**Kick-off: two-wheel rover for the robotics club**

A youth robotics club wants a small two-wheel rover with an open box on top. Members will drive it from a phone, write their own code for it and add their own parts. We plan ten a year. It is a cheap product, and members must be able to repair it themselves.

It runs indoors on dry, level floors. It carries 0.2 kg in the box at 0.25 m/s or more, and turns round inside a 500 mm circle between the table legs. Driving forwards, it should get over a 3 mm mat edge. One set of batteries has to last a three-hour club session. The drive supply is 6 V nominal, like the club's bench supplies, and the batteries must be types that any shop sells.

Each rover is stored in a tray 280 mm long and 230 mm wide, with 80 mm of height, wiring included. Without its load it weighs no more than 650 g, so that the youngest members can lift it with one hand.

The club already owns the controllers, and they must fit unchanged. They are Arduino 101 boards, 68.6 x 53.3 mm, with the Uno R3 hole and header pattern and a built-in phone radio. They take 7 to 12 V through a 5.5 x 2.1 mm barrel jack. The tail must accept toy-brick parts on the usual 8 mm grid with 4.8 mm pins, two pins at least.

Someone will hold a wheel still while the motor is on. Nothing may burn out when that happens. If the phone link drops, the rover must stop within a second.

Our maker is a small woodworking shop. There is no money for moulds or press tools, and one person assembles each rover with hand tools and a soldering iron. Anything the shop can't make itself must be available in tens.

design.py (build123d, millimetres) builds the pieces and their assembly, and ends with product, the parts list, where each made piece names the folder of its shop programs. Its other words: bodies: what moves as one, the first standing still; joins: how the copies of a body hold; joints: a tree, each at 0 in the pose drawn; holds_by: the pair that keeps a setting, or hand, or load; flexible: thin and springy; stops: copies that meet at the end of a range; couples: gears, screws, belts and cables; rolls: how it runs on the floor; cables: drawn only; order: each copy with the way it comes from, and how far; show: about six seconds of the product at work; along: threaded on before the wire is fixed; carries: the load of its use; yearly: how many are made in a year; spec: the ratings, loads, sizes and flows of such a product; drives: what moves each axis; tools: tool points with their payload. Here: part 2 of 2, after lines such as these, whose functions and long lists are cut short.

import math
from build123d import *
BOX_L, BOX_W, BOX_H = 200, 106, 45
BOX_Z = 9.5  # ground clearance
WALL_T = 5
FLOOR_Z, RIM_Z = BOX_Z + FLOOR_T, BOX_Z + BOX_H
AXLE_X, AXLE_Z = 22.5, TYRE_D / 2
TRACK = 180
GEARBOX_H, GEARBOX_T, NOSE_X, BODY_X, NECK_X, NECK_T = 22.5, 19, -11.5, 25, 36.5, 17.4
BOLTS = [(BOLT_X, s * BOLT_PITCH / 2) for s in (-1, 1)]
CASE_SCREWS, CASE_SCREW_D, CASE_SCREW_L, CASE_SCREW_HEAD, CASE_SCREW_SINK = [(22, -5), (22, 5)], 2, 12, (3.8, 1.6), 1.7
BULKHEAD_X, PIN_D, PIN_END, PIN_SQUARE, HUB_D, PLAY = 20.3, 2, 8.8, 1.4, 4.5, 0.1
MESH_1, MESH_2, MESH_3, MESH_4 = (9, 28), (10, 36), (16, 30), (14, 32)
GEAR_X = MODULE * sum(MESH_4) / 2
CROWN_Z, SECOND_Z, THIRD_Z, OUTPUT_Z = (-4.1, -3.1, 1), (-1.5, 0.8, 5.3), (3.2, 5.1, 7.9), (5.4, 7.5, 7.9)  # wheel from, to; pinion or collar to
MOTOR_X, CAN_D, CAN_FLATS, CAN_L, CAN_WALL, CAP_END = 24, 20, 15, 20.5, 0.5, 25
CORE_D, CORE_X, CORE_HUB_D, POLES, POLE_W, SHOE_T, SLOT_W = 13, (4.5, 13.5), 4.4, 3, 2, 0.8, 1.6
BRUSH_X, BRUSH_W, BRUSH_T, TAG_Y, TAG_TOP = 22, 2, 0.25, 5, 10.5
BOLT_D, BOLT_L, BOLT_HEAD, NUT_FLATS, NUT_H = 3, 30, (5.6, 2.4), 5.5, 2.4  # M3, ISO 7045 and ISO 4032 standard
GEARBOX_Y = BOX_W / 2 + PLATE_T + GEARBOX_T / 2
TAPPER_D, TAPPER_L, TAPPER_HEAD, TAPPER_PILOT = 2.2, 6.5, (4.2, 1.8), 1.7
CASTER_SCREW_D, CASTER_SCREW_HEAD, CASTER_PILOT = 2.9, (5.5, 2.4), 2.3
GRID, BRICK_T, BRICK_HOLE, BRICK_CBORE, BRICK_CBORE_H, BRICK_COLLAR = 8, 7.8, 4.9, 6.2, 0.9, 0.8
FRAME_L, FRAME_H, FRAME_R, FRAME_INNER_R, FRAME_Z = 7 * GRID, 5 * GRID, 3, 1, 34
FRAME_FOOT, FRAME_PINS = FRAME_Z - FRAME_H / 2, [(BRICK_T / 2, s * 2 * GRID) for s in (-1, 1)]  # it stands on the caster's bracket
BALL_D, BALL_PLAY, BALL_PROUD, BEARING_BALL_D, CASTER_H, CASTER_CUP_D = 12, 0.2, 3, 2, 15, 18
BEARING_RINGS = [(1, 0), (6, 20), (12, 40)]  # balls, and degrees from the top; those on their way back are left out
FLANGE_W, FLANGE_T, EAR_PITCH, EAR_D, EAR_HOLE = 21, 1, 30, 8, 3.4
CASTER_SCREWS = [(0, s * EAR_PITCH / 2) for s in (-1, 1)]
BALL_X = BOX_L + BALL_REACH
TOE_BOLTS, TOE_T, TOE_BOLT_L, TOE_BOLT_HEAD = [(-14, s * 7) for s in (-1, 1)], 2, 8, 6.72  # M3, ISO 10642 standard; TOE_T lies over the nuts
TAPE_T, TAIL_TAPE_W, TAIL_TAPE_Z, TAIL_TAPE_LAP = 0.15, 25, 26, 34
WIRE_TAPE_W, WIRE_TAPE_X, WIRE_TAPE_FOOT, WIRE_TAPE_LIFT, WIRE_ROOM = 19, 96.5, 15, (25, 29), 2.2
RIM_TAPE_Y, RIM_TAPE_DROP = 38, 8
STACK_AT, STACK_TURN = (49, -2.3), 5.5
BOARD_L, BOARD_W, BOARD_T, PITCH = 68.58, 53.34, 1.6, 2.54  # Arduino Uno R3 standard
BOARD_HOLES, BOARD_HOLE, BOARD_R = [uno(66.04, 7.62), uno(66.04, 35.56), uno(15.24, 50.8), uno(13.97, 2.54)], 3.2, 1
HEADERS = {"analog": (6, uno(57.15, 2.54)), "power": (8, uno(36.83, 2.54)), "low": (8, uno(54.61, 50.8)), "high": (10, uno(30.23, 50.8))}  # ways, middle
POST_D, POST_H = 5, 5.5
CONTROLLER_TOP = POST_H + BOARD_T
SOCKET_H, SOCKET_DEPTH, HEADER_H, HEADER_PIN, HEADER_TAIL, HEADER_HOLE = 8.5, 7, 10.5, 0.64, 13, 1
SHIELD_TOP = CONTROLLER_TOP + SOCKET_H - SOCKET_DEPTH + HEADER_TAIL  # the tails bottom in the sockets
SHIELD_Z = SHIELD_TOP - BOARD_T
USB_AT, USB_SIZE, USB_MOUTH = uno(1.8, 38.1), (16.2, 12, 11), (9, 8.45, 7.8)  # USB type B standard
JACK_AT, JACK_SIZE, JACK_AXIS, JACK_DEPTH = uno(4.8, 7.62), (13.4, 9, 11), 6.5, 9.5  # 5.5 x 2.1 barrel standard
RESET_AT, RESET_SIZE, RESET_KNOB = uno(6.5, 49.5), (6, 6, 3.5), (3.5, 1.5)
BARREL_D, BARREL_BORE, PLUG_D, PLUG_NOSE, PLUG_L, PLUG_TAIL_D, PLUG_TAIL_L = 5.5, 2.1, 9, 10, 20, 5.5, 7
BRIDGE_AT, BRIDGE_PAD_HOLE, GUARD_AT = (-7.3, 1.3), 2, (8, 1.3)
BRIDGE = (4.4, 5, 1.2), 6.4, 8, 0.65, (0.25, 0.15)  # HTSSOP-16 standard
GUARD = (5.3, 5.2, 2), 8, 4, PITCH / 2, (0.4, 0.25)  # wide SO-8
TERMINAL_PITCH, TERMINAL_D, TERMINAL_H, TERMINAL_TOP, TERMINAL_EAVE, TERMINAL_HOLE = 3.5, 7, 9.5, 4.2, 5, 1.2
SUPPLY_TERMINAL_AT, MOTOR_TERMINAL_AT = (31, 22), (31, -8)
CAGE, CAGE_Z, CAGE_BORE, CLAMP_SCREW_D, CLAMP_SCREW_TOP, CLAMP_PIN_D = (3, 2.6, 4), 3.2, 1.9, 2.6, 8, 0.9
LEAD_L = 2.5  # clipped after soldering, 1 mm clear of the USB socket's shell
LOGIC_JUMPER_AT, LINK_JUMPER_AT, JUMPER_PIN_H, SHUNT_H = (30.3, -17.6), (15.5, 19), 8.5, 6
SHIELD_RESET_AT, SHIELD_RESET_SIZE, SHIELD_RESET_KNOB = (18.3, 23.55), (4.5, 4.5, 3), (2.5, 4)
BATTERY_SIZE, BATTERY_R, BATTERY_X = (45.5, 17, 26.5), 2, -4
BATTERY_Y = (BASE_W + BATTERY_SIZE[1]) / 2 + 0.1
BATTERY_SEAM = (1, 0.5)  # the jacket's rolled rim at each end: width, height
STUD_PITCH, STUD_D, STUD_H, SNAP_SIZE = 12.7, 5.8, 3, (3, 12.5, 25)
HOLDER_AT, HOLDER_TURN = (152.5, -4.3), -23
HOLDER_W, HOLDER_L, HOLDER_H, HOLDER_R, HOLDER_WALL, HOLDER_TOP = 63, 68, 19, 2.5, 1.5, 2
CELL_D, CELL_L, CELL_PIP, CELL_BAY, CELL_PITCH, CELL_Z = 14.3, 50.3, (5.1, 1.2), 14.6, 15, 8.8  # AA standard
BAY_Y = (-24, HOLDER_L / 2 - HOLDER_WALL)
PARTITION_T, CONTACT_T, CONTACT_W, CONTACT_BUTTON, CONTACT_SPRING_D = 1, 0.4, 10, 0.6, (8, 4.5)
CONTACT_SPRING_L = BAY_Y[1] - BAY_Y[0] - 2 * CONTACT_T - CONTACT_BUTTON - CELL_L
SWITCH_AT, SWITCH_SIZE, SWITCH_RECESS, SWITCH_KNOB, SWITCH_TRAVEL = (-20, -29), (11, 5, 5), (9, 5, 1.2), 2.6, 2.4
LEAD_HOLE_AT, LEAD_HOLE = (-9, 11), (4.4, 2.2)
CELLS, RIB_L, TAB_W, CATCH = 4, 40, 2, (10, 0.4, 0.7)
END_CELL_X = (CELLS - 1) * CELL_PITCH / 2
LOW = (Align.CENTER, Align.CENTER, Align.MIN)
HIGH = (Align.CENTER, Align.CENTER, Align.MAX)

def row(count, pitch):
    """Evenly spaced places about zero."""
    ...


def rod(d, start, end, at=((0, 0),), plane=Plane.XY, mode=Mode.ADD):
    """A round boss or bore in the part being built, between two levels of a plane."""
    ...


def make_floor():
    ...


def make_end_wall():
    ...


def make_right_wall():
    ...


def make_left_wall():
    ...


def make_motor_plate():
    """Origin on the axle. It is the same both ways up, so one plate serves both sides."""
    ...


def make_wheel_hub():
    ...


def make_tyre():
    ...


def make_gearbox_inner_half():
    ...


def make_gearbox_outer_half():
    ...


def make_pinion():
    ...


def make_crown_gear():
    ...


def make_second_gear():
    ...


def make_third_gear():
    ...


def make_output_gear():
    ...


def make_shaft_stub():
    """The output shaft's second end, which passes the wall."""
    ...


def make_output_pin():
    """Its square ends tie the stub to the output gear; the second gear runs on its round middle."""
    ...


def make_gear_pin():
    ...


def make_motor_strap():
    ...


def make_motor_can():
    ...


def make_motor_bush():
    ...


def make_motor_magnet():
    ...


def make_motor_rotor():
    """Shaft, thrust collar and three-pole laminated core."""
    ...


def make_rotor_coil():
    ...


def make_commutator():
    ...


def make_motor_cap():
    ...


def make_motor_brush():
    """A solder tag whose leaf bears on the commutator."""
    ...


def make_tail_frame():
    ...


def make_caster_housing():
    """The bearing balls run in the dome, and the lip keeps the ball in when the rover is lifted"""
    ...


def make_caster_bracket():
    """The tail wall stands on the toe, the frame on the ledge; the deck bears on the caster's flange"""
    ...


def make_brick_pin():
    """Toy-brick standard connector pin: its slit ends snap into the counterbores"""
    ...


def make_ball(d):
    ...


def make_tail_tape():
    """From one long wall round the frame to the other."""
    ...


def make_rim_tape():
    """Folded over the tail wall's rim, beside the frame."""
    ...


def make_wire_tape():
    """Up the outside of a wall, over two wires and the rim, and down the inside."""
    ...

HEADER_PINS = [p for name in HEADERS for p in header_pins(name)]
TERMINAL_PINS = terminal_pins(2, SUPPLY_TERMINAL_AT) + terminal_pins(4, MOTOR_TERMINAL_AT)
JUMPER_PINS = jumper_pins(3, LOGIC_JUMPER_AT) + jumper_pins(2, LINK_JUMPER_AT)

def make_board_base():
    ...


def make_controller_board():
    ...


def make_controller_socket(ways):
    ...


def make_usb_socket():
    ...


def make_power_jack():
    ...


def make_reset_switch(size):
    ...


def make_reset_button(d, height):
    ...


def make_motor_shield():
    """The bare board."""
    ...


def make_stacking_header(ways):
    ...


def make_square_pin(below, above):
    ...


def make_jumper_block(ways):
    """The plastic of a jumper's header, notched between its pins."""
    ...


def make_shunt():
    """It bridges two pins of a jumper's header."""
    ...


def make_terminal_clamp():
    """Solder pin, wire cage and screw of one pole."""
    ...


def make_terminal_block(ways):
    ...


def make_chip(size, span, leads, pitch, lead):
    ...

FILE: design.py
# ======== Supplies
def make_battery():
    with BuildPart() as battery:
        Box(*BATTERY_SIZE)
        fillet(battery.edges().filter_by(Axis.X), BATTERY_R)
        for way in (-1, 1):
            with BuildSketch(Plane.YZ.offset(way * BATTERY_SIZE[0] / 2)):
                RectangleRounded(*[size - 2 * BATTERY_SEAM[0] for size in BATTERY_SIZE[1:]], BATTERY_R - BATTERY_SEAM[0])
            extrude(amount=-way * BATTERY_SEAM[1], mode=Mode.SUBTRACT)
        rod(STUD_D, 0, BATTERY_SIZE[0] / 2 + STUD_H, [(0, z) for z in row(2, STUD_PITCH)], Plane.YZ)
    return battery.part


def make_battery_snap():
    """Origin on the ends of the battery's studs."""
    studs = [(0, z) for z in row(2, STUD_PITCH)]
    with BuildPart() as snap:
        with BuildSketch(Plane.YZ):
            RectangleRounded(*SNAP_SIZE[1:], 5)
        extrude(amount=SNAP_SIZE[0])
        fillet(snap.edges().group_by(Axis.X)[-1], 1)
        rod(STUD_D + 2, 0.6 - STUD_H, 0, studs, Plane.YZ)
        rod(STUD_D - 0.02, -STUD_H, 0, studs, Plane.YZ, Mode.SUBTRACT)
        with Locations((SNAP_SIZE[0] / 2, 0, SNAP_SIZE[2] / 2)):  # the leads' sleeve
            Box(SNAP_SIZE[0] - 0.4, 5, 3)
    return snap.part


def make_power_plug():
    """Origin in the jack's mouth; an angled 5.5 x 2.1 standard plug, centre positive."""
    with BuildPart() as plug:
        rod(PLUG_D, -PLUG_D / 2, PLUG_L, [(PLUG_NOSE, 0)], Plane.XZ)
        fillet(plug.edges().filter_by(GeomType.CIRCLE), 1.5)
        rod(PLUG_TAIL_D, PLUG_L, PLUG_L + PLUG_TAIL_L, [(PLUG_NOSE, 0)], Plane.XZ)
        rod(PLUG_D - 2, 0.5, PLUG_NOSE, plane=Plane.YZ)
        rod(BARREL_D, -JACK_DEPTH, 0.5, plane=Plane.YZ)
        rod(BARREL_BORE, -JACK_DEPTH, 0, plane=Plane.YZ, mode=Mode.SUBTRACT)
    return plug.part


def make_holder_case():
    inside, (recess_l, recess_w, recess_h) = HOLDER_H - HOLDER_TOP, SWITCH_RECESS
    with BuildPart() as case:
        with BuildSketch():
            RectangleRounded(HOLDER_W, HOLDER_L, HOLDER_R)
        extrude(amount=HOLDER_H)
        fillet(case.edges().group_by(Axis.Z)[-1], 1)
        with BuildSketch():
            RectangleRounded(HOLDER_W - 2 * HOLDER_WALL, HOLDER_L - 2 * HOLDER_WALL, HOLDER_R - HOLDER_WALL)
        extrude(amount=inside, mode=Mode.SUBTRACT)
        with BuildSketch(Plane.XY.offset(HOLDER_WALL)):  # partition, and ribs between the cells
            with Locations((0, BAY_Y[0] - PARTITION_T / 2)):
                Rectangle(HOLDER_W - HOLDER_WALL, PARTITION_T)
            with Locations(*[(x, sum(BAY_Y) / 2) for x in row(CELLS - 1, CELL_PITCH)]):
                Rectangle(CELL_PITCH - CELL_BAY, RIB_L)
        extrude(amount=inside - HOLDER_WALL)
        with Locations(*[(s * END_CELL_X, BAY_Y[0], CELL_Z + CONTACT_T / 2) for s in (-1, 1)]):  # slits for the end contacts' tabs
            Box(TAB_W, 4 * PARTITION_T, CELL_Z, align=HIGH, mode=Mode.SUBTRACT)
        with Locations((*SWITCH_AT, HOLDER_H)):
            Box(recess_l, recess_w, recess_h, align=HIGH, mode=Mode.SUBTRACT)
            Box(SWITCH_KNOB + SWITCH_TRAVEL + 0.6, SWITCH_KNOB + 0.6, HOLDER_TOP, align=HIGH, mode=Mode.SUBTRACT)
        with BuildSketch(Plane.XZ.offset(HOLDER_L / 2)):
            with Locations(LEAD_HOLE_AT):
                SlotOverall(*LEAD_HOLE)
        extrude(amount=-HOLDER_WALL, mode=Mode.SUBTRACT)
        with Locations((0, 0, HOLDER_WALL / 2)):  # pockets for the lid's catches
            with GridLocations(0, HOLDER_L - 2 * HOLDER_WALL, 1, 2):
                Box(CATCH[0] + 4 * PLAY, 2 * (CATCH[1] + PLAY), CATCH[2], mode=Mode.SUBTRACT)
    return case.part


def make_holder_lid():
    """It faces the floor"""
    length = HOLDER_L - 2 * HOLDER_WALL - PLAY
    with BuildPart() as lid:
        with BuildSketch():
            RectangleRounded(HOLDER_W - 2 * HOLDER_WALL - PLAY, length, HOLDER_R - HOLDER_WALL)
        extrude(amount=HOLDER_WALL)
        with Locations((0, 0, HOLDER_WALL / 2)):
            Box(CATCH[0], length + 2 * CATCH[1], CATCH[2])
    return lid.part


def make_contact(spring_at=None, button_at=None):
    """A plate that faces +y, with a conical spring for a cell's foot and a button for a cell's tip; a lone one has a solder tab"""
    poles = [x for x in (spring_at, button_at) if x is not None]
    with BuildPart() as contact:
        with BuildSketch(Plane.XZ):
            RectangleRounded(max(poles) - min(poles) + CONTACT_W, CONTACT_W, 2)
        extrude(amount=-CONTACT_T)
        if spring_at is not None:
            with Locations((spring_at, CONTACT_T, 0)):
                Cone(CONTACT_SPRING_D[0] / 2, CONTACT_SPRING_D[1] / 2, CONTACT_SPRING_L, rotation=(-90, 0, 0), align=LOW)
        if button_at is not None:
            rod(CELL_PIP[0], -CONTACT_T - CONTACT_BUTTON, 0, [(button_at, 0)], Plane.XZ)
        if len(poles) == 1:
            Box(TAB_W, -SWITCH_AT[1] + BAY_Y[0], CONTACT_T, align=(Align.CENTER, Align.MAX, Align.CENTER))
    return contact.part


def make_switch_body():
    """Hangs under the holder's top; one leg stands on the plus contact's tab, the other takes the red lead"""
    with BuildPart() as body:
        Box(*SWITCH_SIZE, align=HIGH)
        with Locations((0, 0, -CONTACT_T)):
            Box(2 * SWITCH_KNOB + SWITCH_TRAVEL, SWITCH_KNOB + 0.1, 2.1, align=HIGH, mode=Mode.SUBTRACT)
        Box(SWITCH_KNOB + SWITCH_TRAVEL, SWITCH_KNOB + 0.1, 1, mode=Mode.SUBTRACT)
        with GridLocations(2 * (END_CELL_X + SWITCH_AT[0]), 0, 2, 1):
            with Locations((0, 0.5, -SWITCH_SIZE[2])):
                Box(0.8, 1, HOLDER_H - HOLDER_TOP - SWITCH_SIZE[2] - CELL_Z - CONTACT_T / 2, align=HIGH)
    return body.part


def make_switch_slider():
    with BuildPart() as slider:
        with Locations((0, 0, -CONTACT_T - 0.05)):
            Box(2 * SWITCH_KNOB - 0.2, SWITCH_KNOB, 2, align=HIGH)
        with Locations((0, 0, -1)):
            Box(SWITCH_KNOB, SWITCH_KNOB, HOLDER_TOP + 1, align=LOW)
    return slider.part


def make_cell():
    with BuildPart() as cell:
        rod(CELL_D, 0, CELL_L - CELL_PIP[1])
        chamfer(cell.edges().filter_by(GeomType.CIRCLE), 0.4)
        rod(CELL_PIP[0], 0, CELL_L)
    return cell.part


# ======== Standard fasteners
def make_pan_screw(d, length, head_d, head_h):
    with BuildPart() as screw:
        rod(head_d, 0, head_h)
        fillet(screw.edges().sort_by(Axis.Z)[-1], head_h * 0.55)
        rod(d, -length, 0)
        chamfer(screw.edges().sort_by(Axis.Z)[0], d / 8)
        with Locations((0, 0, head_h)):
            for turn in (0, 90):
                Box(head_d / 2, d / 5, head_h / 2, rotation=(0, 0, turn), align=HIGH, mode=Mode.SUBTRACT)
    return screw.part


def make_countersunk_screw(d, length, head_d):
    with BuildPart() as screw:
        Cone(d / 2, head_d / 2, (head_d - d) / 2, align=HIGH)
        rod(d, -length, 0)
        chamfer(screw.edges().sort_by(Axis.Z)[0], d / 10)
        with BuildSketch():
            RegularPolygon(d / 3, 6, major_radius=False)
        extrude(amount=-0.4 * d, mode=Mode.SUBTRACT)
    return screw.part


def make_nut():
    with BuildPart() as nut:
        with BuildSketch():
            RegularPolygon(NUT_FLATS / 2, 6, major_radius=False)
            Circle(BOLT_D / 2, mode=Mode.SUBTRACT)
        extrude(amount=NUT_H)
    return nut.part


# ======== Places
SIDES = (-1, 1)  # left, right


def outward(side, y, x=AXLE_X, z=AXLE_Z):
    """A place y from the middle on that side, with its z pointing outward."""
    return Plane((x, side * y, z), x_dir=(1, 0, 0), z_dir=(0, side, 0)).location


GEARBOXES = [outward(s, GEARBOX_Y) for s in SIDES]
MOTORS = [g * Pos(MOTOR_X, 0) for g in GEARBOXES]
IDLERS = [g * Pos(GEAR_X, 0) for g in GEARBOXES]
WHEELS = [outward(s, TRACK / 2) * Rot(0, 0, 90 + 90 * s) for s in SIDES]
TAIL, CASTER = Pos(BOX_L, 0), Pos(BALL_X, 0, BALL_D / 2)
BEARING_BALLS = [CASTER * Rot(0, 0, k * 360 / count) * Rot(0, lean, 0) * Pos(0, 0, (BALL_D + BEARING_BALL_D) / 2) for count, lean in BEARING_RINGS for k in range(count)]
STACK = Pos(*STACK_AT, FLOOR_Z) * Rot(0, 0, STACK_TURN)
ON_CONTROLLER, ON_SHIELD = STACK * Pos(0, 0, CONTROLLER_TOP), STACK * Pos(0, 0, SHIELD_TOP)
BATTERY = STACK * Pos(BATTERY_X, BATTERY_Y, BATTERY_SIZE[2] / 2)
SNAP = BATTERY * Pos(BATTERY_SIZE[0] / 2 + STUD_H, 0)
PLUG = ON_CONTROLLER * Pos(JACK_AT[0] + JACK_SIZE[0] / 2, JACK_AT[1], JACK_AXIS)
HOLDER = Pos(*HOLDER_AT, FLOOR_Z) * Rot(0, 0, HOLDER_TURN)
BAY_ENDS = [HOLDER * Pos(0, BAY_Y[0], CELL_Z), HOLDER * Pos(0, BAY_Y[1], CELL_Z) * Rot(180, 0, 0)]
SWITCH = HOLDER * Pos(*SWITCH_AT, HOLDER_H - HOLDER_TOP)

if __name__ == "__main__":
    end_wall, plate, hub, tyre = make_end_wall(), make_motor_plate(), make_wheel_hub(), make_tyre()
    inner_half, outer_half, strap, gear_pin = make_gearbox_inner_half(), make_gearbox_outer_half(), make_motor_strap(), make_gear_pin()
    pinion, crown, second, third, output = make_pinion(), make_crown_gear(), make_second_gear(), make_third_gear(), make_output_gear()
    stub, output_pin, can, bush, magnet = make_shaft_stub(), make_output_pin(), make_motor_can(), make_motor_bush(), make_motor_magnet()
    rotor, coil, commutator, cap, brush = make_motor_rotor(), make_rotor_coil(), make_commutator(), make_motor_cap(), make_motor_brush()
    case_screw, tapper = make_pan_screw(CASE_SCREW_D, CASE_SCREW_L, *CASE_SCREW_HEAD), make_pan_screw(TAPPER_D, TAPPER_L, *TAPPER_HEAD)
    bolt, nut, brick_pin, wire_tape, cell = make_pan_screw(BOLT_D, BOLT_L, *BOLT_HEAD), make_nut(), make_brick_pin(), make_wire_tape(), make_cell()
    sockets = {ways: make_controller_socket(ways) for ways in (6, 8, 10)}
    headers = {ways: make_stacking_header(ways) for ways in (6, 8, 10)}
    header_pin, jumper_pin = make_square_pin(HEADER_TAIL, HEADER_H / 2), make_square_pin(LEAD_L, JUMPER_PIN_H)
    clamp, link_contact = make_terminal_clamp(), make_contact(-CELL_PITCH / 2, CELL_PITCH / 2)
    bearing_ball, rim_tape, shunt = make_ball(BEARING_BALL_D), make_rim_tape(), make_shunt()
    caster_screw, toe_bolt = make_pan_screw(CASTER_SCREW_D, TAPPER_L, *CASTER_SCREW_HEAD), make_countersunk_screw(BOLT_D, TOE_BOLT_L, TOE_BOLT_HEAD)
    wall_z = BOX_Z + BOX_H / 2
    assembly = Compound(children=[
        Pos(BOX_L / 2, 0, BOX_Z) * make_floor(),  # Floor-1
        Pos(BOX_L / 2, -BOX_W / 2, wall_z) * Rot(90, 180, 0) * make_left_wall(),  # Left wall-1
        Pos(BOX_L / 2, BOX_W / 2, wall_z) * Rot(90, 0, 0) * make_right_wall(),  # Right wall-1
        *[Pos(x, 0, wall_z) * Rot(90, turn, 0) * end_wall for x, turn in ((0, 90), (BOX_L, -90))],  # End wall
        *[outward(s, BOX_W / 2) * plate for s in SIDES],  # Motor plate
        *[g * Pos(*p, GEARBOX_T / 2) * bolt for g in GEARBOXES for p in BOLTS],  # Motor screw
        *[outward(s, BOX_W / 2 - WALL_T) * Pos(*p) * Rot(180, 0, 0) * nut for s in SIDES for p in BOLTS],  # Motor nut
        *[g * inner_half for g in GEARBOXES],  # Gearbox inner half
        *[g * outer_half for g in GEARBOXES],  # Gearbox outer half
        *[g * Pos(*p, CASE_SCREW_SINK - GEARBOX_T / 2) * Rot(180, 0, 0) * case_screw for g in GEARBOXES for p in CASE_SCREWS],  # Gearbox screw
        *[g * strap for g in GEARBOXES],  # Motor strap
        *[g * gear_pin for g in IDLERS],  # Gear pin
        *[g * pinion for g in GEARBOXES],  # Pinion
        *[g * crown for g in IDLERS],  # Crown gear
        *[g * second for g in GEARBOXES],  # Second gear
        *[g * third for g in IDLERS],  # Third gear
        *[g * output for g in GEARBOXES],  # Output gear
        *[g * output_pin for g in GEARBOXES],  # Output pin
        *[g * stub for g in GEARBOXES],  # Shaft stub
        *[m * can for m in MOTORS],  # Motor can
        *[m * bush for m in MOTORS],  # Motor bush
        *[m * Rot(turn, 0, 0) * magnet for m in MOTORS for turn in (0, 180)],  # Motor magnet
        *[m * cap for m in MOTORS],  # Motor cap
        *[m * Pos(BRUSH_X, 0) * Rot(0, 0, turn) * brush for m in MOTORS for turn in (0, 180)],  # Motor brush
        *[m * rotor for m in MOTORS],  # Motor rotor
        *[m * Rot(k * 360 / POLES, 0, 0) * coil for m in MOTORS for k in range(POLES)],  # Rotor coil
        *[m * commutator for m in MOTORS],  # Commutator
        *[w * hub for w in WHEELS],  # Wheel hub
        *[w * tyre for w in WHEELS],  # Tyre
        Pos(BOX_L + BRICK_T / 2, 0, FRAME_Z) * Rot(90, 90, 0) * make_tail_frame(),  # Tail frame-1
        *[TAIL * Pos(*p, FRAME_FOOT) * brick_pin for p in FRAME_PINS],  # Frame pin
        TAIL * make_caster_bracket(),  # Caster bracket-1
        *[TAIL * Pos(*p, FLOOR_Z) * toe_bolt for p in TOE_BOLTS],  # Bracket screw
        *[TAIL * Pos(*p, BOX_Z - TOE_T) * Rot(180, 0, 0) * nut for p in TOE_BOLTS],  # Bracket nut
        CASTER * make_caster_housing(),  # Caster housing-1
        CASTER * make_ball(BALL_D),  # Caster ball-1
        *[place * bearing_ball for place in BEARING_BALLS],  # Caster bearing ball
        *[Pos(BALL_X + x, y, CASTER_H - FLANGE_T) * Rot(180, 0, 0) * caster_screw for x, y in CASTER_SCREWS],  # Caster screw
        *[TAIL * Pos(0, s * RIM_TAPE_Y) * Rot(0, 0, -90) * rim_tape for s in SIDES],  # Rim tape
        Pos(BOX_L, 0, TAIL_TAPE_Z + TAIL_TAPE_W / 2) * make_tail_tape(),  # Tail tape-1
        *[Pos(WIRE_TAPE_X, s * BOX_W / 2) * Rot(0, 0, 90 - 90 * s) * wire_tape for s in SIDES],  # Wire tape
        STACK * make_board_base(),  # Board base-1
        STACK * Pos(0, 0, POST_H) * make_controller_board(),  # Controller board-1
        *[ON_CONTROLLER * Pos(*p) * tapper for p in BOARD_HOLES],  # Tapping screw
        *[ON_CONTROLLER * Pos(*at) * sockets[6] for ways, at in HEADERS.values() if ways == 6],  # Controller socket 6
        *[ON_CONTROLLER * Pos(*at) * sockets[8] for ways, at in HEADERS.values() if ways == 8],  # Controller socket 8
        *[ON_CONTROLLER * Pos(*at) * sockets[10] for ways, at in HEADERS.values() if ways == 10],  # Controller socket 10
        ON_CONTROLLER * Pos(*USB_AT) * make_usb_socket(),  # USB socket-1
        ON_CONTROLLER * Pos(*JACK_AT) * make_power_jack(),  # Power jack-1
        ON_CONTROLLER * Pos(*RESET_AT) * make_reset_switch(RESET_SIZE),  # Reset switch-1
        ON_CONTROLLER * Pos(*RESET_AT, RESET_SIZE[2]) * make_reset_button(*RESET_KNOB),  # Reset button-1
        STACK * Pos(0, 0, SHIELD_Z) * make_motor_shield(),  # Motor shield-1
        *[ON_SHIELD * Pos(*at) * headers[6] for ways, at in HEADERS.values() if ways == 6],  # Stacking header 6
        *[ON_SHIELD * Pos(*at) * headers[8] for ways, at in HEADERS.values() if ways == 8],  # Stacking header 8
        *[ON_SHIELD * Pos(*at) * headers[10] for ways, at in HEADERS.values() if ways == 10],  # Stacking header 10
        *[ON_SHIELD * Pos(*p) * header_pin for p in HEADER_PINS],  # Header pin
        ON_SHIELD * Pos(*SUPPLY_TERMINAL_AT) * make_terminal_block(2),  # Supply terminal-1
        ON_SHIELD * Pos(*MOTOR_TERMINAL_AT) * make_terminal_block(4),  # Motor terminal-1
        *[ON_SHIELD * Pos(*p) * clamp for p in TERMINAL_PINS],  # Terminal clamp
        ON_SHIELD * Pos(*LOGIC_JUMPER_AT) * make_jumper_block(3),  # Logic header-1
        ON_SHIELD * Pos(*LINK_JUMPER_AT) * make_jumper_block(2),  # Link header-1
        *[ON_SHIELD * Pos(*p) * jumper_pin for p in JUMPER_PINS],  # Jumper pin
        ON_SHIELD * Pos(*LOGIC_JUMPER_AT) * Pos(PITCH / 2, 0, PITCH) * shunt,  # Logic shunt-1
        ON_SHIELD * Pos(*LINK_JUMPER_AT, PITCH) * shunt,  # Logic shunt-2
        ON_SHIELD * Pos(*SHIELD_RESET_AT) * make_reset_switch(SHIELD_RESET_SIZE),  # Shield reset switch-1
        ON_SHIELD * Pos(*SHIELD_RESET_AT, SHIELD_RESET_SIZE[2]) * make_reset_button(*SHIELD_RESET_KNOB),  # Shield reset button-1
        ON_SHIELD * Pos(*BRIDGE_AT) * Rot(0, 0, -90) * make_chip(*BRIDGE),  # Bridge chip-1
        ON_SHIELD * Pos(*GUARD_AT) * Rot(0, 0, -90) * make_chip(*GUARD),  # Guard chip-1
        BATTERY * make_battery(),  # Battery-1
        SNAP * make_battery_snap(),  # Battery snap-1
        PLUG * make_power_plug(),  # Power plug-1
        HOLDER * make_holder_case(),  # Holder case-1
        HOLDER * make_holder_lid(),  # Holder lid-1
        *[BAY_ENDS[end] * Pos(x, 0) * link_contact for end, x in zip((1, 0, 1), row(CELLS - 1, CELL_PITCH))],  # Link contact
        BAY_ENDS[0] * Pos(-END_CELL_X, 0) * make_contact(button_at=0),  # Plus contact-1
        BAY_ENDS[0] * Pos(END_CELL_X, 0) * make_contact(spring_at=0),  # Minus contact-1
        SWITCH * make_switch_body(),  # Switch body-1
        SWITCH * Pos(SWITCH_TRAVEL / 2, 0) * make_switch_slider(),  # Switch slider-1
        *[BAY_ENDS[end] * Pos(x, CONTACT_T + CONTACT_SPRING_L) * Rot(-90, 0, 0) * cell for end, x in zip((1, 0, 1, 0), row(CELLS, CELL_PITCH))],  # AA cell
    ])


def point(place, *at):
    return [round(v, 2) for v in (place * Pos(*at)).position]


def along(place, *way):
    return [round(a - b, 4) for a, b in zip((place * Pos(*way)).position, place.position)]


def copies(piece, first, last=None):
    return [f"{piece}-{k}" for k in range(first, (last or first) + 1)]


def gearmotor(n):
    """The copies of one gearmotor (1 is the left), by what they move with."""
    each = lambda piece, count=1: copies(piece, (n - 1) * count + 1, n * count)
    return {
        "case": [*each("Gearbox inner half"), *each("Gearbox outer half"), *each("Gearbox screw", 2), *each("Motor strap"), *each("Gear pin"),
                 *each("Motor can"), *each("Motor bush"), *each("Motor magnet", 2), *each("Motor cap"), *each("Motor brush", 2)],
        "wheel": [*each("Output gear"), *each("Output pin"), *each("Shaft stub")],
        "third gear": each("Third gear"), "second gear": each("Second gear"), "crown gear": each("Crown gear"),
        "rotor": [*each("Motor rotor"), *each("Pinion"), *each("Rotor coil", POLES), *each("Commutator")],
    }


def wire(finish, d, *path):
    """A wire on the chassis through those points."""
    legs = [(Vector(end) - Vector(start)).normalized() for start, end in zip(path, path[1:])]
    ways = [(before + after).normalized() for before, after in zip(legs[:1] + legs, legs + legs[-1:])]
    return {"d": d, "finish": finish, "through": [["chassis", list(p), [round(v, 2) for v in way]] for p, way in zip(path, ways)]}


def into_terminal(k):
    """The last stretch of a wire, into pole k: 0 and 1 are the supply's, 2 to 5 the motors'."""
    return [point(ON_SHIELD, TERMINAL_PINS[k][0] + out, TERMINAL_PINS[k][1], CAGE_Z) for out in (TERMINAL_D / 2 + 1.5, -0.5)]


def from_tag(side, up):
    """The first stretch of a wire, from a motor's upper (1) or lower (-1) tag."""
    return [[AXLE_X + MOTOR_X + BRUSH_X, side * (GEARBOX_Y + TAG_TOP - 1), AXLE_Z + up * (TAG_Y + out)] for out in (0.2, 2)]


def out_of_holder(side):
    return [point(HOLDER, LEAD_HOLE_AT[0] + side, y - HOLDER_L / 2, LEAD_HOLE_AT[1]) for y in (HOLDER_WALL, -1)]


def unit(name, parts):
    """The parts of one bought unit: piece: (material, finish, grams)."""
    return {piece: {"bought": name, "material": material, "finish": finish, "grams": grams} for piece, (material, finish, grams) in parts.items()}


YELLOW, WHITE, BLACK = "#d6cf3a plastic", "#f1efe6 plastic", "#131416 plastic"
BLUE, GREEN, GREY = "#1565d0 plastic", "#3fae7d plastic", "#9fb0ba plastic"
RED_WIRE, GREEN_WIRE, BLACK_WIRE, FILM = "#d62f4c plastic", "#1fa860 plastic", "black plastic", "#dfe1f2 plastic"
MOTOR_WIRE_D, SUPPLY_WIRE_D = 1.4, 1.5
NAMES = {1: "left", 2: "right"}
STAGES = [("third gear", "wheel", MESH_4, "Third gear", "Output gear"), ("second gear", "third gear", MESH_3, "Second gear", "Third gear"),
          ("crown gear", "second gear", MESH_2, "Crown gear", "Second gear")]
WALLS = ["Left wall-1", "Right wall-1", "End wall-1", "End wall-2"]
CONTROLLER = ["Controller board-1", "Controller socket 6-1", *copies("Controller socket 8", 1, 2), "Controller socket 10-1",
              "USB socket-1", "Power jack-1", "Reset switch-1", "Reset button-1"]
SHIELD_HEADERS = ["Stacking header 6-1", *copies("Stacking header 8", 1, 2), "Stacking header 10-1"]
PIN_SOCKETS = [socket for socket, (ways, _) in zip(CONTROLLER[1:], HEADERS.values()) for _ in range(ways)]
HOLDER_PARTS = ["Holder case-1", *copies("Link contact", 1, 3), "Plus contact-1", "Minus contact-1", "Switch body-1", "Switch slider-1"]
CASTER_PARTS = ["Caster housing-1", "Caster ball-1", *copies("Caster bearing ball", 1, len(BEARING_BALLS))]

UP, DOWN = [0, 0, 1], [0, 0, -1]

product = {
    "name": "Wooden box two-wheel rover",
    "yearly": 10,
    "pieces": {
        "Floor": {"folder": "floor", "material": "plywood", "finish": "maple"},
        "Left wall": {"folder": "left_wall", "material": "plywood", "finish": "maple"},
        "Right wall": {"folder": "right_wall", "material": "plywood", "finish": "maple"},
        "End wall": {"folder": "end_wall", "material": "plywood", "finish": "maple"},
        "Motor plate": {"folder": "motor_plate", "material": "steel DC01", "finish": "black paint"},
        "Caster bracket": {"folder": "caster_bracket", "material": "PA12", "finish": GREY},
        "Board base": {"folder": "board_base", "material": "PA12", "finish": "#4a2014 plastic"},
        "Motor shield": {"folder": "motor_shield", "material": "FR4", "finish": BLACK},
        "Motor screw": {"bought": f"ISO7045 M3x{BOLT_L}"},
        "Motor nut": {"bought": "ISO4032 M3"},
        "Tapping screw": {"bought": f"TAPPING {TAPPER_D}x{TAPPER_L}"},
        "Caster screw": {"bought": f"TAPPING {CASTER_SCREW_D}x{TAPPER_L}"},
        "Bracket screw": {"bought": f"ISO10642 M3x{TOE_BOLT_L}"},
        "Bracket nut": {"bought": "ISO4032 M3"},
        "AA cell": {"bought": "CELL AA FR6, primary lithium with built-in PTC protection, 1.5 V 3 Ah", "material": "steel", "finish": "#a9b2ba paint", "grams": 15},
        "Tail frame": {"bought": "toy-brick frame 5 x 7", "material": "ABS", "finish": GREY, "grams": 5},
        "Frame pin": {"bought": "toy-brick connector pin 4.8 x 16", "material": "acetal (POM)", "finish": BLACK, "grams": 0.2, "flexible": True},
        "Tail tape": {"bought": "matt adhesive tape, 25 mm", "material": "acetate", "finish": FILM, "grams": 0.4, "flexible": True},
        "Wire tape": {"bought": "matt adhesive tape, 19 mm", "material": "acetate", "finish": FILM, "grams": 0.15, "flexible": True},
        "Rim tape": {"bought": "matt adhesive tape, 19 mm", "material": "acetate", "finish": FILM, "grams": 0.05, "flexible": True},
        "Battery": {"bought": "alkaline battery 6LR61, 9 V 0.55 Ah", "material": "steel", "finish": "#a9b2ba paint", "grams": 46},
        "Bridge chip": {"bought": "DRV8833 dual MOSFET H-bridge, HTSSOP-16, 1.5 A a channel", "material": "epoxy", "finish": BLACK, "grams": 0.06},
        "Guard chip": {"bought": "ATtiny85 microcontroller, wide SO-8, programmed before it is soldered", "material": "epoxy", "finish": BLACK, "grams": 0.1},
        "Logic shunt": {"bought": "jumper shunt 2.54 mm, 3 A", "material": "PBT", "finish": BLACK, "grams": 0.1},
        "Battery snap": {"bought": "9 V battery snap with leads", "material": "PVC", "finish": BLACK, "grams": 2},
        "Power plug": {"bought": "angled barrel plug 5.5 x 2.1", "material": "PVC", "finish": BLACK, "grams": 4},
        **unit("TT wheel 65 x 26, moulded hub with rubber tyre, push-on bore for a 5.4 x 3.7 shaft", {
            "Wheel hub": ("ABS", "#e5301c plastic", 13), "Tyre": ("rubber", "black rubber", 20)}),
        **unit("ball transfer castor, 12 mm steel ball on recirculating bearing balls, two-hole flange, 50 N", {
            "Caster housing": ("steel", "zinc steel", 8), "Caster ball": ("steel", "chrome", 7), "Caster bearing ball": ("steel", "chrome", 0.03)}),
        **unit("tactile switch 4.5 x 4.5 x 7, 50 mA", {"Shield reset switch": ("PBT", BLACK, 0.1), "Shield reset button": ("PBT", WHITE, 0.03)}),
        **unit("TT gearmotor, 48:1 gearbox with 130 motor, 6 V 200 rpm 1.3 A", {
            "Gearbox inner half": ("ABS", YELLOW, 3.6), "Gearbox outer half": ("ABS", YELLOW, 3.5), "Gearbox screw": ("steel", "zinc steel", 0.3),
            "Motor strap": ("PVC", "clear", 0.4), "Gear pin": ("steel", "steel", 0.4), "Output pin": ("steel", "steel", 0.4),
            "Pinion": ("acetal (POM)", WHITE, 0.1), "Crown gear": ("acetal (POM)", WHITE, 0.4), "Second gear": ("acetal (POM)", WHITE, 1),
            "Third gear": ("acetal (POM)", WHITE, 0.6), "Output gear": ("acetal (POM)", WHITE, 0.8), "Shaft stub": ("acetal (POM)", WHITE, 0.4),
            "Motor can": ("steel", "zinc steel", 5.3), "Motor bush": ("sintered bronze", "bronze", 0.2), "Motor magnet": ("ferrite", "dark grey paint", 1.7),
            "Motor cap": ("PA6", WHITE, 1), "Motor brush": ("phosphor bronze", "brass", 0.05), "Motor rotor": ("steel", "steel", 5),
            "Rotor coil": ("copper", "copper", 0.7), "Commutator": ("copper", "copper", 0.3)}),
        **unit("Arduino 101 controller module, 7 to 12 V, with radio, accelerometer and gyroscope", {
            "Controller board": ("FR4", "#0b3a56 plastic", 21), "Controller socket 6": ("PBT", BLACK, 0.7), "Controller socket 8": ("PBT", BLACK, 0.9),
            "Controller socket 10": ("PBT", BLACK, 1.1), "USB socket": ("steel", "nickel", 4), "Power jack": ("PBT", BLACK, 1.5),
            "Reset switch": ("PBT", BLACK, 0.2), "Reset button": ("PBT", "#2a8fe0 plastic", 0.02)}),
        **unit("stacking header set for Arduino R3, 2.54 mm, 13 mm tails", {
            "Stacking header 6": ("PBT", BLUE, 0.6), "Stacking header 8": ("PBT", BLUE, 0.8), "Stacking header 10": ("PBT", BLUE, 1), "Header pin": ("brass", "tin", 0.06)}),
        **unit("screw terminal block 3.5 mm, 10 A", {"Supply terminal": ("PA6", GREEN, 0.5), "Motor terminal": ("PA6", GREEN, 1), "Terminal clamp": ("brass", "nickel", 0.35)}),
        **unit("pin header 2.54 mm, 3 A", {"Logic header": ("PBT", BLUE, 0.06), "Link header": ("PBT", BLUE, 0.04), "Jumper pin": ("brass", "tin", 0.04)}),
        **unit("closed battery holder 4 x AA with slide switch, 6 V 3 Ah", {
            "Holder case": ("ABS", BLACK, 17), "Holder lid": ("ABS", BLACK, 6), "Link contact": ("steel", "nickel", 1), "Plus contact": ("steel", "nickel", 0.3),
            "Minus contact": ("steel", "nickel", 0.6), "Switch body": ("steel", "nickel", 0.5), "Switch slider": ("acetal (POM)", BLACK, 0.1)}),
    },
    "bodies": {
        "chassis": ["Floor-1"],
        **{f"{side} wheel": [*gearmotor(n)["wheel"], f"Wheel hub-{n}", f"Tyre-{n}"] for n, side in NAMES.items()},
        **{f"{side} {part}": gearmotor(n)[part] for n, side in NAMES.items() for part in ("third gear", "second gear", "crown gear", "rotor")},
        "caster ball": ["Caster ball-1"],
        "switch slider": ["Switch slider-1"],
    },
    "joins": [
        *[[wall, "Floor-1", "glue"] for wall in WALLS],
        *[[end, wall, "glue"] for end in WALLS[2:] for wall in WALLS[:2]],
        *[[f"Wheel hub-{n}", f"Output gear-{n}", "press"] for n in NAMES],
        *[[pin, piece, "snap"] for pin in copies("Frame pin", 1, 2) for piece in ("Tail frame-1", "Caster bracket-1")],
        # The tapes hold by their own adhesive; the tail's weight goes through the bolted bracket, not through them
        *[["Tail tape-1", piece, "glue"] for piece in ("Tail frame-1", *WALLS[:2])],
        *[[f"Wire tape-{n}", WALLS[n - 1], "glue"] for n in NAMES],
        *[[f"Rim tape-{n}", "End wall-2", "glue"] for n in NAMES],
        *[[piece, "Motor shield-1", "solder"] for piece in ("Bridge chip-1", *copies("Header pin", 1, len(HEADER_PINS)), *copies("Terminal clamp", 1, len(TERMINAL_PINS)),
                                                            *copies("Jumper pin", 1, len(JUMPER_PINS)), "Guard chip-1", "Shield reset switch-1")],
        # Headers, shunts, snap and plug are held by spring contacts, and come off by hand
        *[[f"Header pin-{k}", socket, "press"] for k, socket in enumerate(PIN_SOCKETS, 1)],
        *[[f"Logic shunt-{n}", pin, "press"] for n in (1, 2) for pin in copies("Jumper pin", 2 * n, 2 * n + 1)],
        ["Battery snap-1", "Battery-1", "press"], ["Power plug-1", "Power jack-1", "press"],
        ["Holder lid-1", "Holder case-1", "snap"],
        *[[piece, "Floor-1", "rests"] for piece in ("Board base-1", "Battery-1", "Holder case-1")],  # they lie loose in the box
    ],
    "joints": [
        *[{"name": f"{side} {part}", "type": "hinge", "on": "chassis", "moves": f"{side} {part}", "at": point(GEARBOXES[n - 1], x, 0, z), "axis": axis}
          for n, side in NAMES.items()
          for part, x, z, axis in [("wheel", 0, 0, [0, 1, 0]), ("third gear", GEAR_X, THIRD_Z[1], [0, 1, 0]), ("second gear", 0, SECOND_Z[1], [0, 1, 0]),
                                   ("crown gear", GEAR_X, CROWN_Z[1], [0, 1, 0]), ("rotor", MOTOR_X, 0, [-SIDES[n - 1], 0, 0])]],
        {"name": "caster", "type": "ball", "on": "chassis", "moves": "caster ball", "at": [BALL_X, 0, BALL_D / 2], "axis": [0, 1, 0]},
        {"name": "motor switch", "type": "slide", "on": "chassis", "moves": "switch slider", "at": point(SWITCH, 0, 0, 0), "axis": along(HOLDER, -1, 0, 0),
         "range": [0, SWITCH_TRAVEL], "holds_by": ["Switch slider-1", "Switch body-1"]},
    ],
    "stops": [{"joint": "motor switch", "at": at, "between": ["Switch slider-1", "Switch body-1"]} for at in (0, SWITCH_TRAVEL)],
    "couples": [
        *[{"follows": f"{side} {fast}", "drive": f"{side} {slow}", "ratio": -mesh[1] / mesh[0], "between": [f"{a}-{n}", f"{b}-{n}"]}
          for n, side in NAMES.items() for fast, slow, mesh, a, b in STAGES],
        *[{"follows": f"{side} rotor", "drive": f"{side} crown gear", "ratio": -MESH_1[1] / MESH_1[0], "between": [f"Pinion-{n}", f"Crown gear-{n}"]}
          for n, side in NAMES.items()],
    ],
    # The gearmotor's own figures at 6 V. The bridge and its 0.1 ohm sense resistor have 0.5 ohm a channel, and cells, fuse and leads have 0.7 ohm:
    # the rated torque, at 0.5 A, is still reached, but both motors stalled give 0.056 N m (0.92 A each), and unloaded they turn 1140 degrees a second. A loaded spin on the spot asks 0.01 N m
    "drives": [{"joint": f"{side} wheel", "by": [f"Motor can-{n}", f"Motor rotor-{n}"], "rated": 0.03, "peak": 0.08, "speed": 1200, "brake": False} for n, side in NAMES.items()],
    "rolls": {"along": [-1, 0, 0], "wheels": [[f"{side} wheel", f"Tyre-{n}"] for n, side in NAMES.items()] + [["caster.turn", "Caster ball-1"]]},
    "tools": [{"on": "Floor-1", "at": [BOX_L / 2, 0, FLOOR_Z], "payload_kg": 0.2}],
    "carries": [{"on": ["Floor-1"], "newtons": 2}],
    # Motor rail, 6 V, 0.45 A running and 1.85 A with both motors stalled: four AA cells, the holder's switch, red and black leads, the supply terminal,
    # a resettable fuse (holds 1.1 A, trips at 2.2 A) and a reverse-polarity MOSFET on the shield, the bridge's power stage.
    # The bridge works down to 2.7 V. Alkaline cells fit, but three hours nearly empty them
    # Logic rail, 9 V, 0.07 A: the battery, its snap, red and black leads, the barrel plug, the controller's jack. The headers join the grounds.
    # Guard chip, 5 V, under 10 mA: the shield's regulator on the logic rail, through the header's VIN pin and both shunts, so the motors can't pull it down.
    # Left motor, 1 A stalled: bridge B (1.5 A; direction and speed D5 and D6, current A0), red and green wires from the motor terminal.
    # Right motor, 1 A stalled: bridge A (1.5 A; direction and speed D3 and D9, current A1), red and green wires from the motor terminal.
    # The motors face opposite ways: forward is plus on both upper tags, the left one's red wire (BOUT1) and the right one's green wire (AOUT1).
    # The guard chip reads both currents and the controller's pulse (D7), and it alone drives the bridge's sleep pin, which is off unless held high.
    # It turns both motors off for ten seconds after one has drawn over 0.55 A for a second, and whenever the pulse stays away for 0.2 s; the rover then coasts to a stop.
    # The controller's program turns both off when the motor rail (A2) falls under 3.6 V.
    # The accelerometer, gyroscope and radio are on the controller. There is no brake, encoder or stop button: the holder's switch cuts the drives.
    "cables": [
        # Left motor
        wire(RED_WIRE, MOTOR_WIRE_D, *from_tag(-1, 1), (70, -71.5, 43), (75, -58.5, 43), (79, -54.5, 41.5), (86, -53.9, 44), (96, -53.9, 50), (106, -53.9, 54.5),
             (110, -50.5, 57), (111, -45.5, 55), (108, -43.5, 46), (103, -41, 42), (97, -33, 40), (92.5, -25, 39), (91.5, -15, 37.5), *into_terminal(2)),
        wire(GREEN_WIRE, MOTOR_WIRE_D, *from_tag(-1, -1), (72, -70, 22), (78, -60, 23), (82, -55, 27.5), (87, -53.9, 31.5), (96, -53.9, 32.5), (106, -53.9, 34),
             (110.5, -54.2, 44), (111, -54, 54), (113, -49, 61), (115.5, -39, 63), (112.5, -31, 61), (103.5, -20, 53), (96, -11.5, 44), (90.5, -7.5, 38.5),
             *into_terminal(3)),
        # Right motor
        wire(RED_WIRE, MOTOR_WIRE_D, *from_tag(1, -1), (72, 70, 22), (78, 60, 25), (82, 55, 32), (87, 53.9, 39), (96, 53.9, 47), (106, 53.9, 54),
             (109.5, 50, 58), (108, 37, 57), (108, 29.5, 55), (105, 19, 52), (101.5, 12, 49), (95, 3, 44), (90.5, -3, 38.5), *into_terminal(4)),
        wire(GREEN_WIRE, MOTOR_WIRE_D, *from_tag(1, 1), (70, 70.5, 43), (76, 60, 43.5), (83, 55, 48), (88, 54, 53), (97, 53.9, 55), (106, 53.4, 55.6),
             (108.5, 51.5, 56.5), (110.5, 44.5, 55), (105.5, 34, 50), (105.5, 24, 47), (106.5, 14.5, 45), (105.5, 7, 44), (98, 3.5, 41), (91, -0.5, 37.5),
             *into_terminal(5)),
        # Cell holder to the supply terminal
        wire(RED_WIRE, SUPPLY_WIRE_D, point(SWITCH, 2.9, 0.5, -6.5), *out_of_holder(-1), (127, -37, 27), (124.5, -34, 37), (127, -22.5, 43), (127, -10, 45),
             (121, -1, 44), (106.5, 10.5, 40), (93.5, 19.5, 38), *into_terminal(1)),
        wire(BLACK_WIRE, SUPPLY_WIRE_D, point(BAY_ENDS[0], END_CELL_X - 1, -4, 0), point(HOLDER, 2, -28, 10), *out_of_holder(1), (129, -38, 27),
             (127, -34.5, 37), (130.5, -19, 41), (131, -10.5, 42), (125, -6.5, 40), (114.5, -6, 37), (106, -3, 35), (98, 6, 35), (91, 17, 36), *into_terminal(0)),
        # 9 V battery to its plug
        wire(RED_WIRE, SUPPLY_WIRE_D, point(SNAP, 1.5, 1, 14), point(SNAP, 1.5, 1, 17), (72, 35, 50), (79, 28, 58), (89, 15.5, 65), (99.5, 3, 68),
             (109.5, -8, 67), (116, -16.5, 62), (118, -23.5, 52), (114.5, -29, 39), (107, -28, 26), (99, -19, 25),
             point(PLUG, PLUG_NOSE - 1, -PLUG_L - PLUG_TAIL_L - 3, 0), point(PLUG, PLUG_NOSE - 1, -PLUG_L - PLUG_TAIL_L, 0)),
        wire(BLACK_WIRE, SUPPLY_WIRE_D, point(SNAP, 1.5, -1, 14), point(SNAP, 1.5, -1, 17), (75, 32.5, 51), (84, 22.5, 57), (97, 8, 63), (111.5, -5, 64),
             (119, -16, 59), (120, -24, 48), (115, -29.5, 36), (108, -27, 24), (101, -18, 24.5), point(PLUG, PLUG_NOSE + 1, -PLUG_L - PLUG_TAIL_L - 3, 0),
             point(PLUG, PLUG_NOSE + 1, -PLUG_L - PLUG_TAIL_L, 0)),
    ],
    "order": [
        {"put": ["Floor-1"]},
        *[{"put": [WALLS[n - 1]], "from": [0, SIDES[n - 1], 0], "travel": 20} for n in NAMES],
        *[{"put": [WALLS[n + 1]], "from": [SIDES[n - 1], 0, 0], "travel": 20} for n in NAMES],
        *[step for n, side in NAMES.items() for out in [[0, SIDES[n - 1], 0]] for step in [
            {"put": [f"Motor plate-{n}"], "from": out, "travel": 10},
            {"put": [copy for part in gearmotor(n).values() for copy in part], "from": out, "travel": 20},
            {"put": copies("Motor screw", 2 * n - 1, 2 * n), "from": out, "travel": 40},
            {"put": copies("Motor nut", 2 * n - 1, 2 * n), "from": [0, -SIDES[n - 1], 0], "travel": 10},  # set with thread-locking compound
            {"put": [f"Wheel hub-{n}", f"Tyre-{n}"], "from": out, "travel": 20}]],
        {"group": "caster", "steps": [
            {"put": ["Caster bracket-1"]},
            {"put": CASTER_PARTS, "from": DOWN, "travel": 20},
            {"put": copies("Caster screw", 1, 2), "from": DOWN, "travel": 20},
            {"put": copies("Bracket nut", 1, 2), "from": DOWN, "travel": 10},
            {"put": copies("Frame pin", 1, 2), "from": UP, "travel": 15},
            {"put": ["Tail frame-1"], "from": UP, "travel": 15}]},
        {"put": ["@caster"], "from": DOWN, "travel": 50},
        {"put": copies("Bracket screw", 1, 2), "from": UP, "travel": 50},  # set with thread-locking compound
        {"put": copies("Rim tape", 1, 2), "from": UP, "travel": 15},
        {"put": ["Tail tape-1"], "from": [1, 0, 0], "travel": 60},
        {"group": "shield", "steps": [
            {"put": ["Motor shield-1"]},
            {"put": ["Bridge chip-1", "Guard chip-1"], "from": UP, "travel": 10},
            {"put": ["Shield reset switch-1", "Shield reset button-1"], "from": UP, "travel": 10},
            {"put": [*SHIELD_HEADERS, *copies("Header pin", 1, len(HEADER_PINS))], "from": UP, "travel": 20},
            {"put": ["Supply terminal-1", "Motor terminal-1", *copies("Terminal clamp", 1, len(TERMINAL_PINS))], "from": UP, "travel": 20},
            {"put": ["Logic header-1", "Link header-1", *copies("Jumper pin", 1, len(JUMPER_PINS))], "from": UP, "travel": 20},
            {"put": copies("Logic shunt", 1, 2), "from": UP, "travel": 15}]},
        {"group": "stack", "steps": [
            {"put": ["Board base-1"]},
            {"put": CONTROLLER, "from": UP, "travel": 15},
            {"put": copies("Tapping screw", 1, len(BOARD_HOLES)), "from": UP, "travel": 20},
            {"put": ["@shield"], "from": UP, "travel": 20},
            {"put": ["Power plug-1"], "from": along(STACK, 1, 0, 0), "travel": 20}]},
        {"group": "battery", "steps": [{"put": ["Battery-1"]}, {"put": ["Battery snap-1"], "from": along(STACK, 1, 0, 0), "travel": 10}]},
        {"put": ["@battery"], "path": [[0, -5, 0], [0, 0, 50]]},
        {"put": ["@stack"], "from": UP, "travel": 50},
        {"group": "holder", "steps": [{"put": HOLDER_PARTS}, {"put": copies("AA cell", 1, 4), "from": DOWN, "travel": 25}, {"put": ["Holder lid-1"], "from": DOWN, "travel": 10}]},
        {"put": ["@holder"], "from": UP, "travel": 50},
        {"put": copies("Wire tape", 1, 2), "from": UP, "travel": 50},  # after the wires are soldered to the motors and clamped in the terminals
    ],
    "show": [
        {"move": {"motor switch": SWITCH_TRAVEL}, "seconds": 0.5},
        {"move": {"roll": 300}, "seconds": 1.8},
        {"move": {"roll": -150}, "seconds": 2.2},
        {"move": {"roll": 0}, "seconds": 1},
        {"move": {"motor switch": 0}, "seconds": 0.5},
    ],
    # Three hours take 1.4 of the cells' 3 Ah and 0.21 of the battery's 0.55 Ah
    "spec": {"grams": 547, "volts": 6, "run_hours": 3},
}
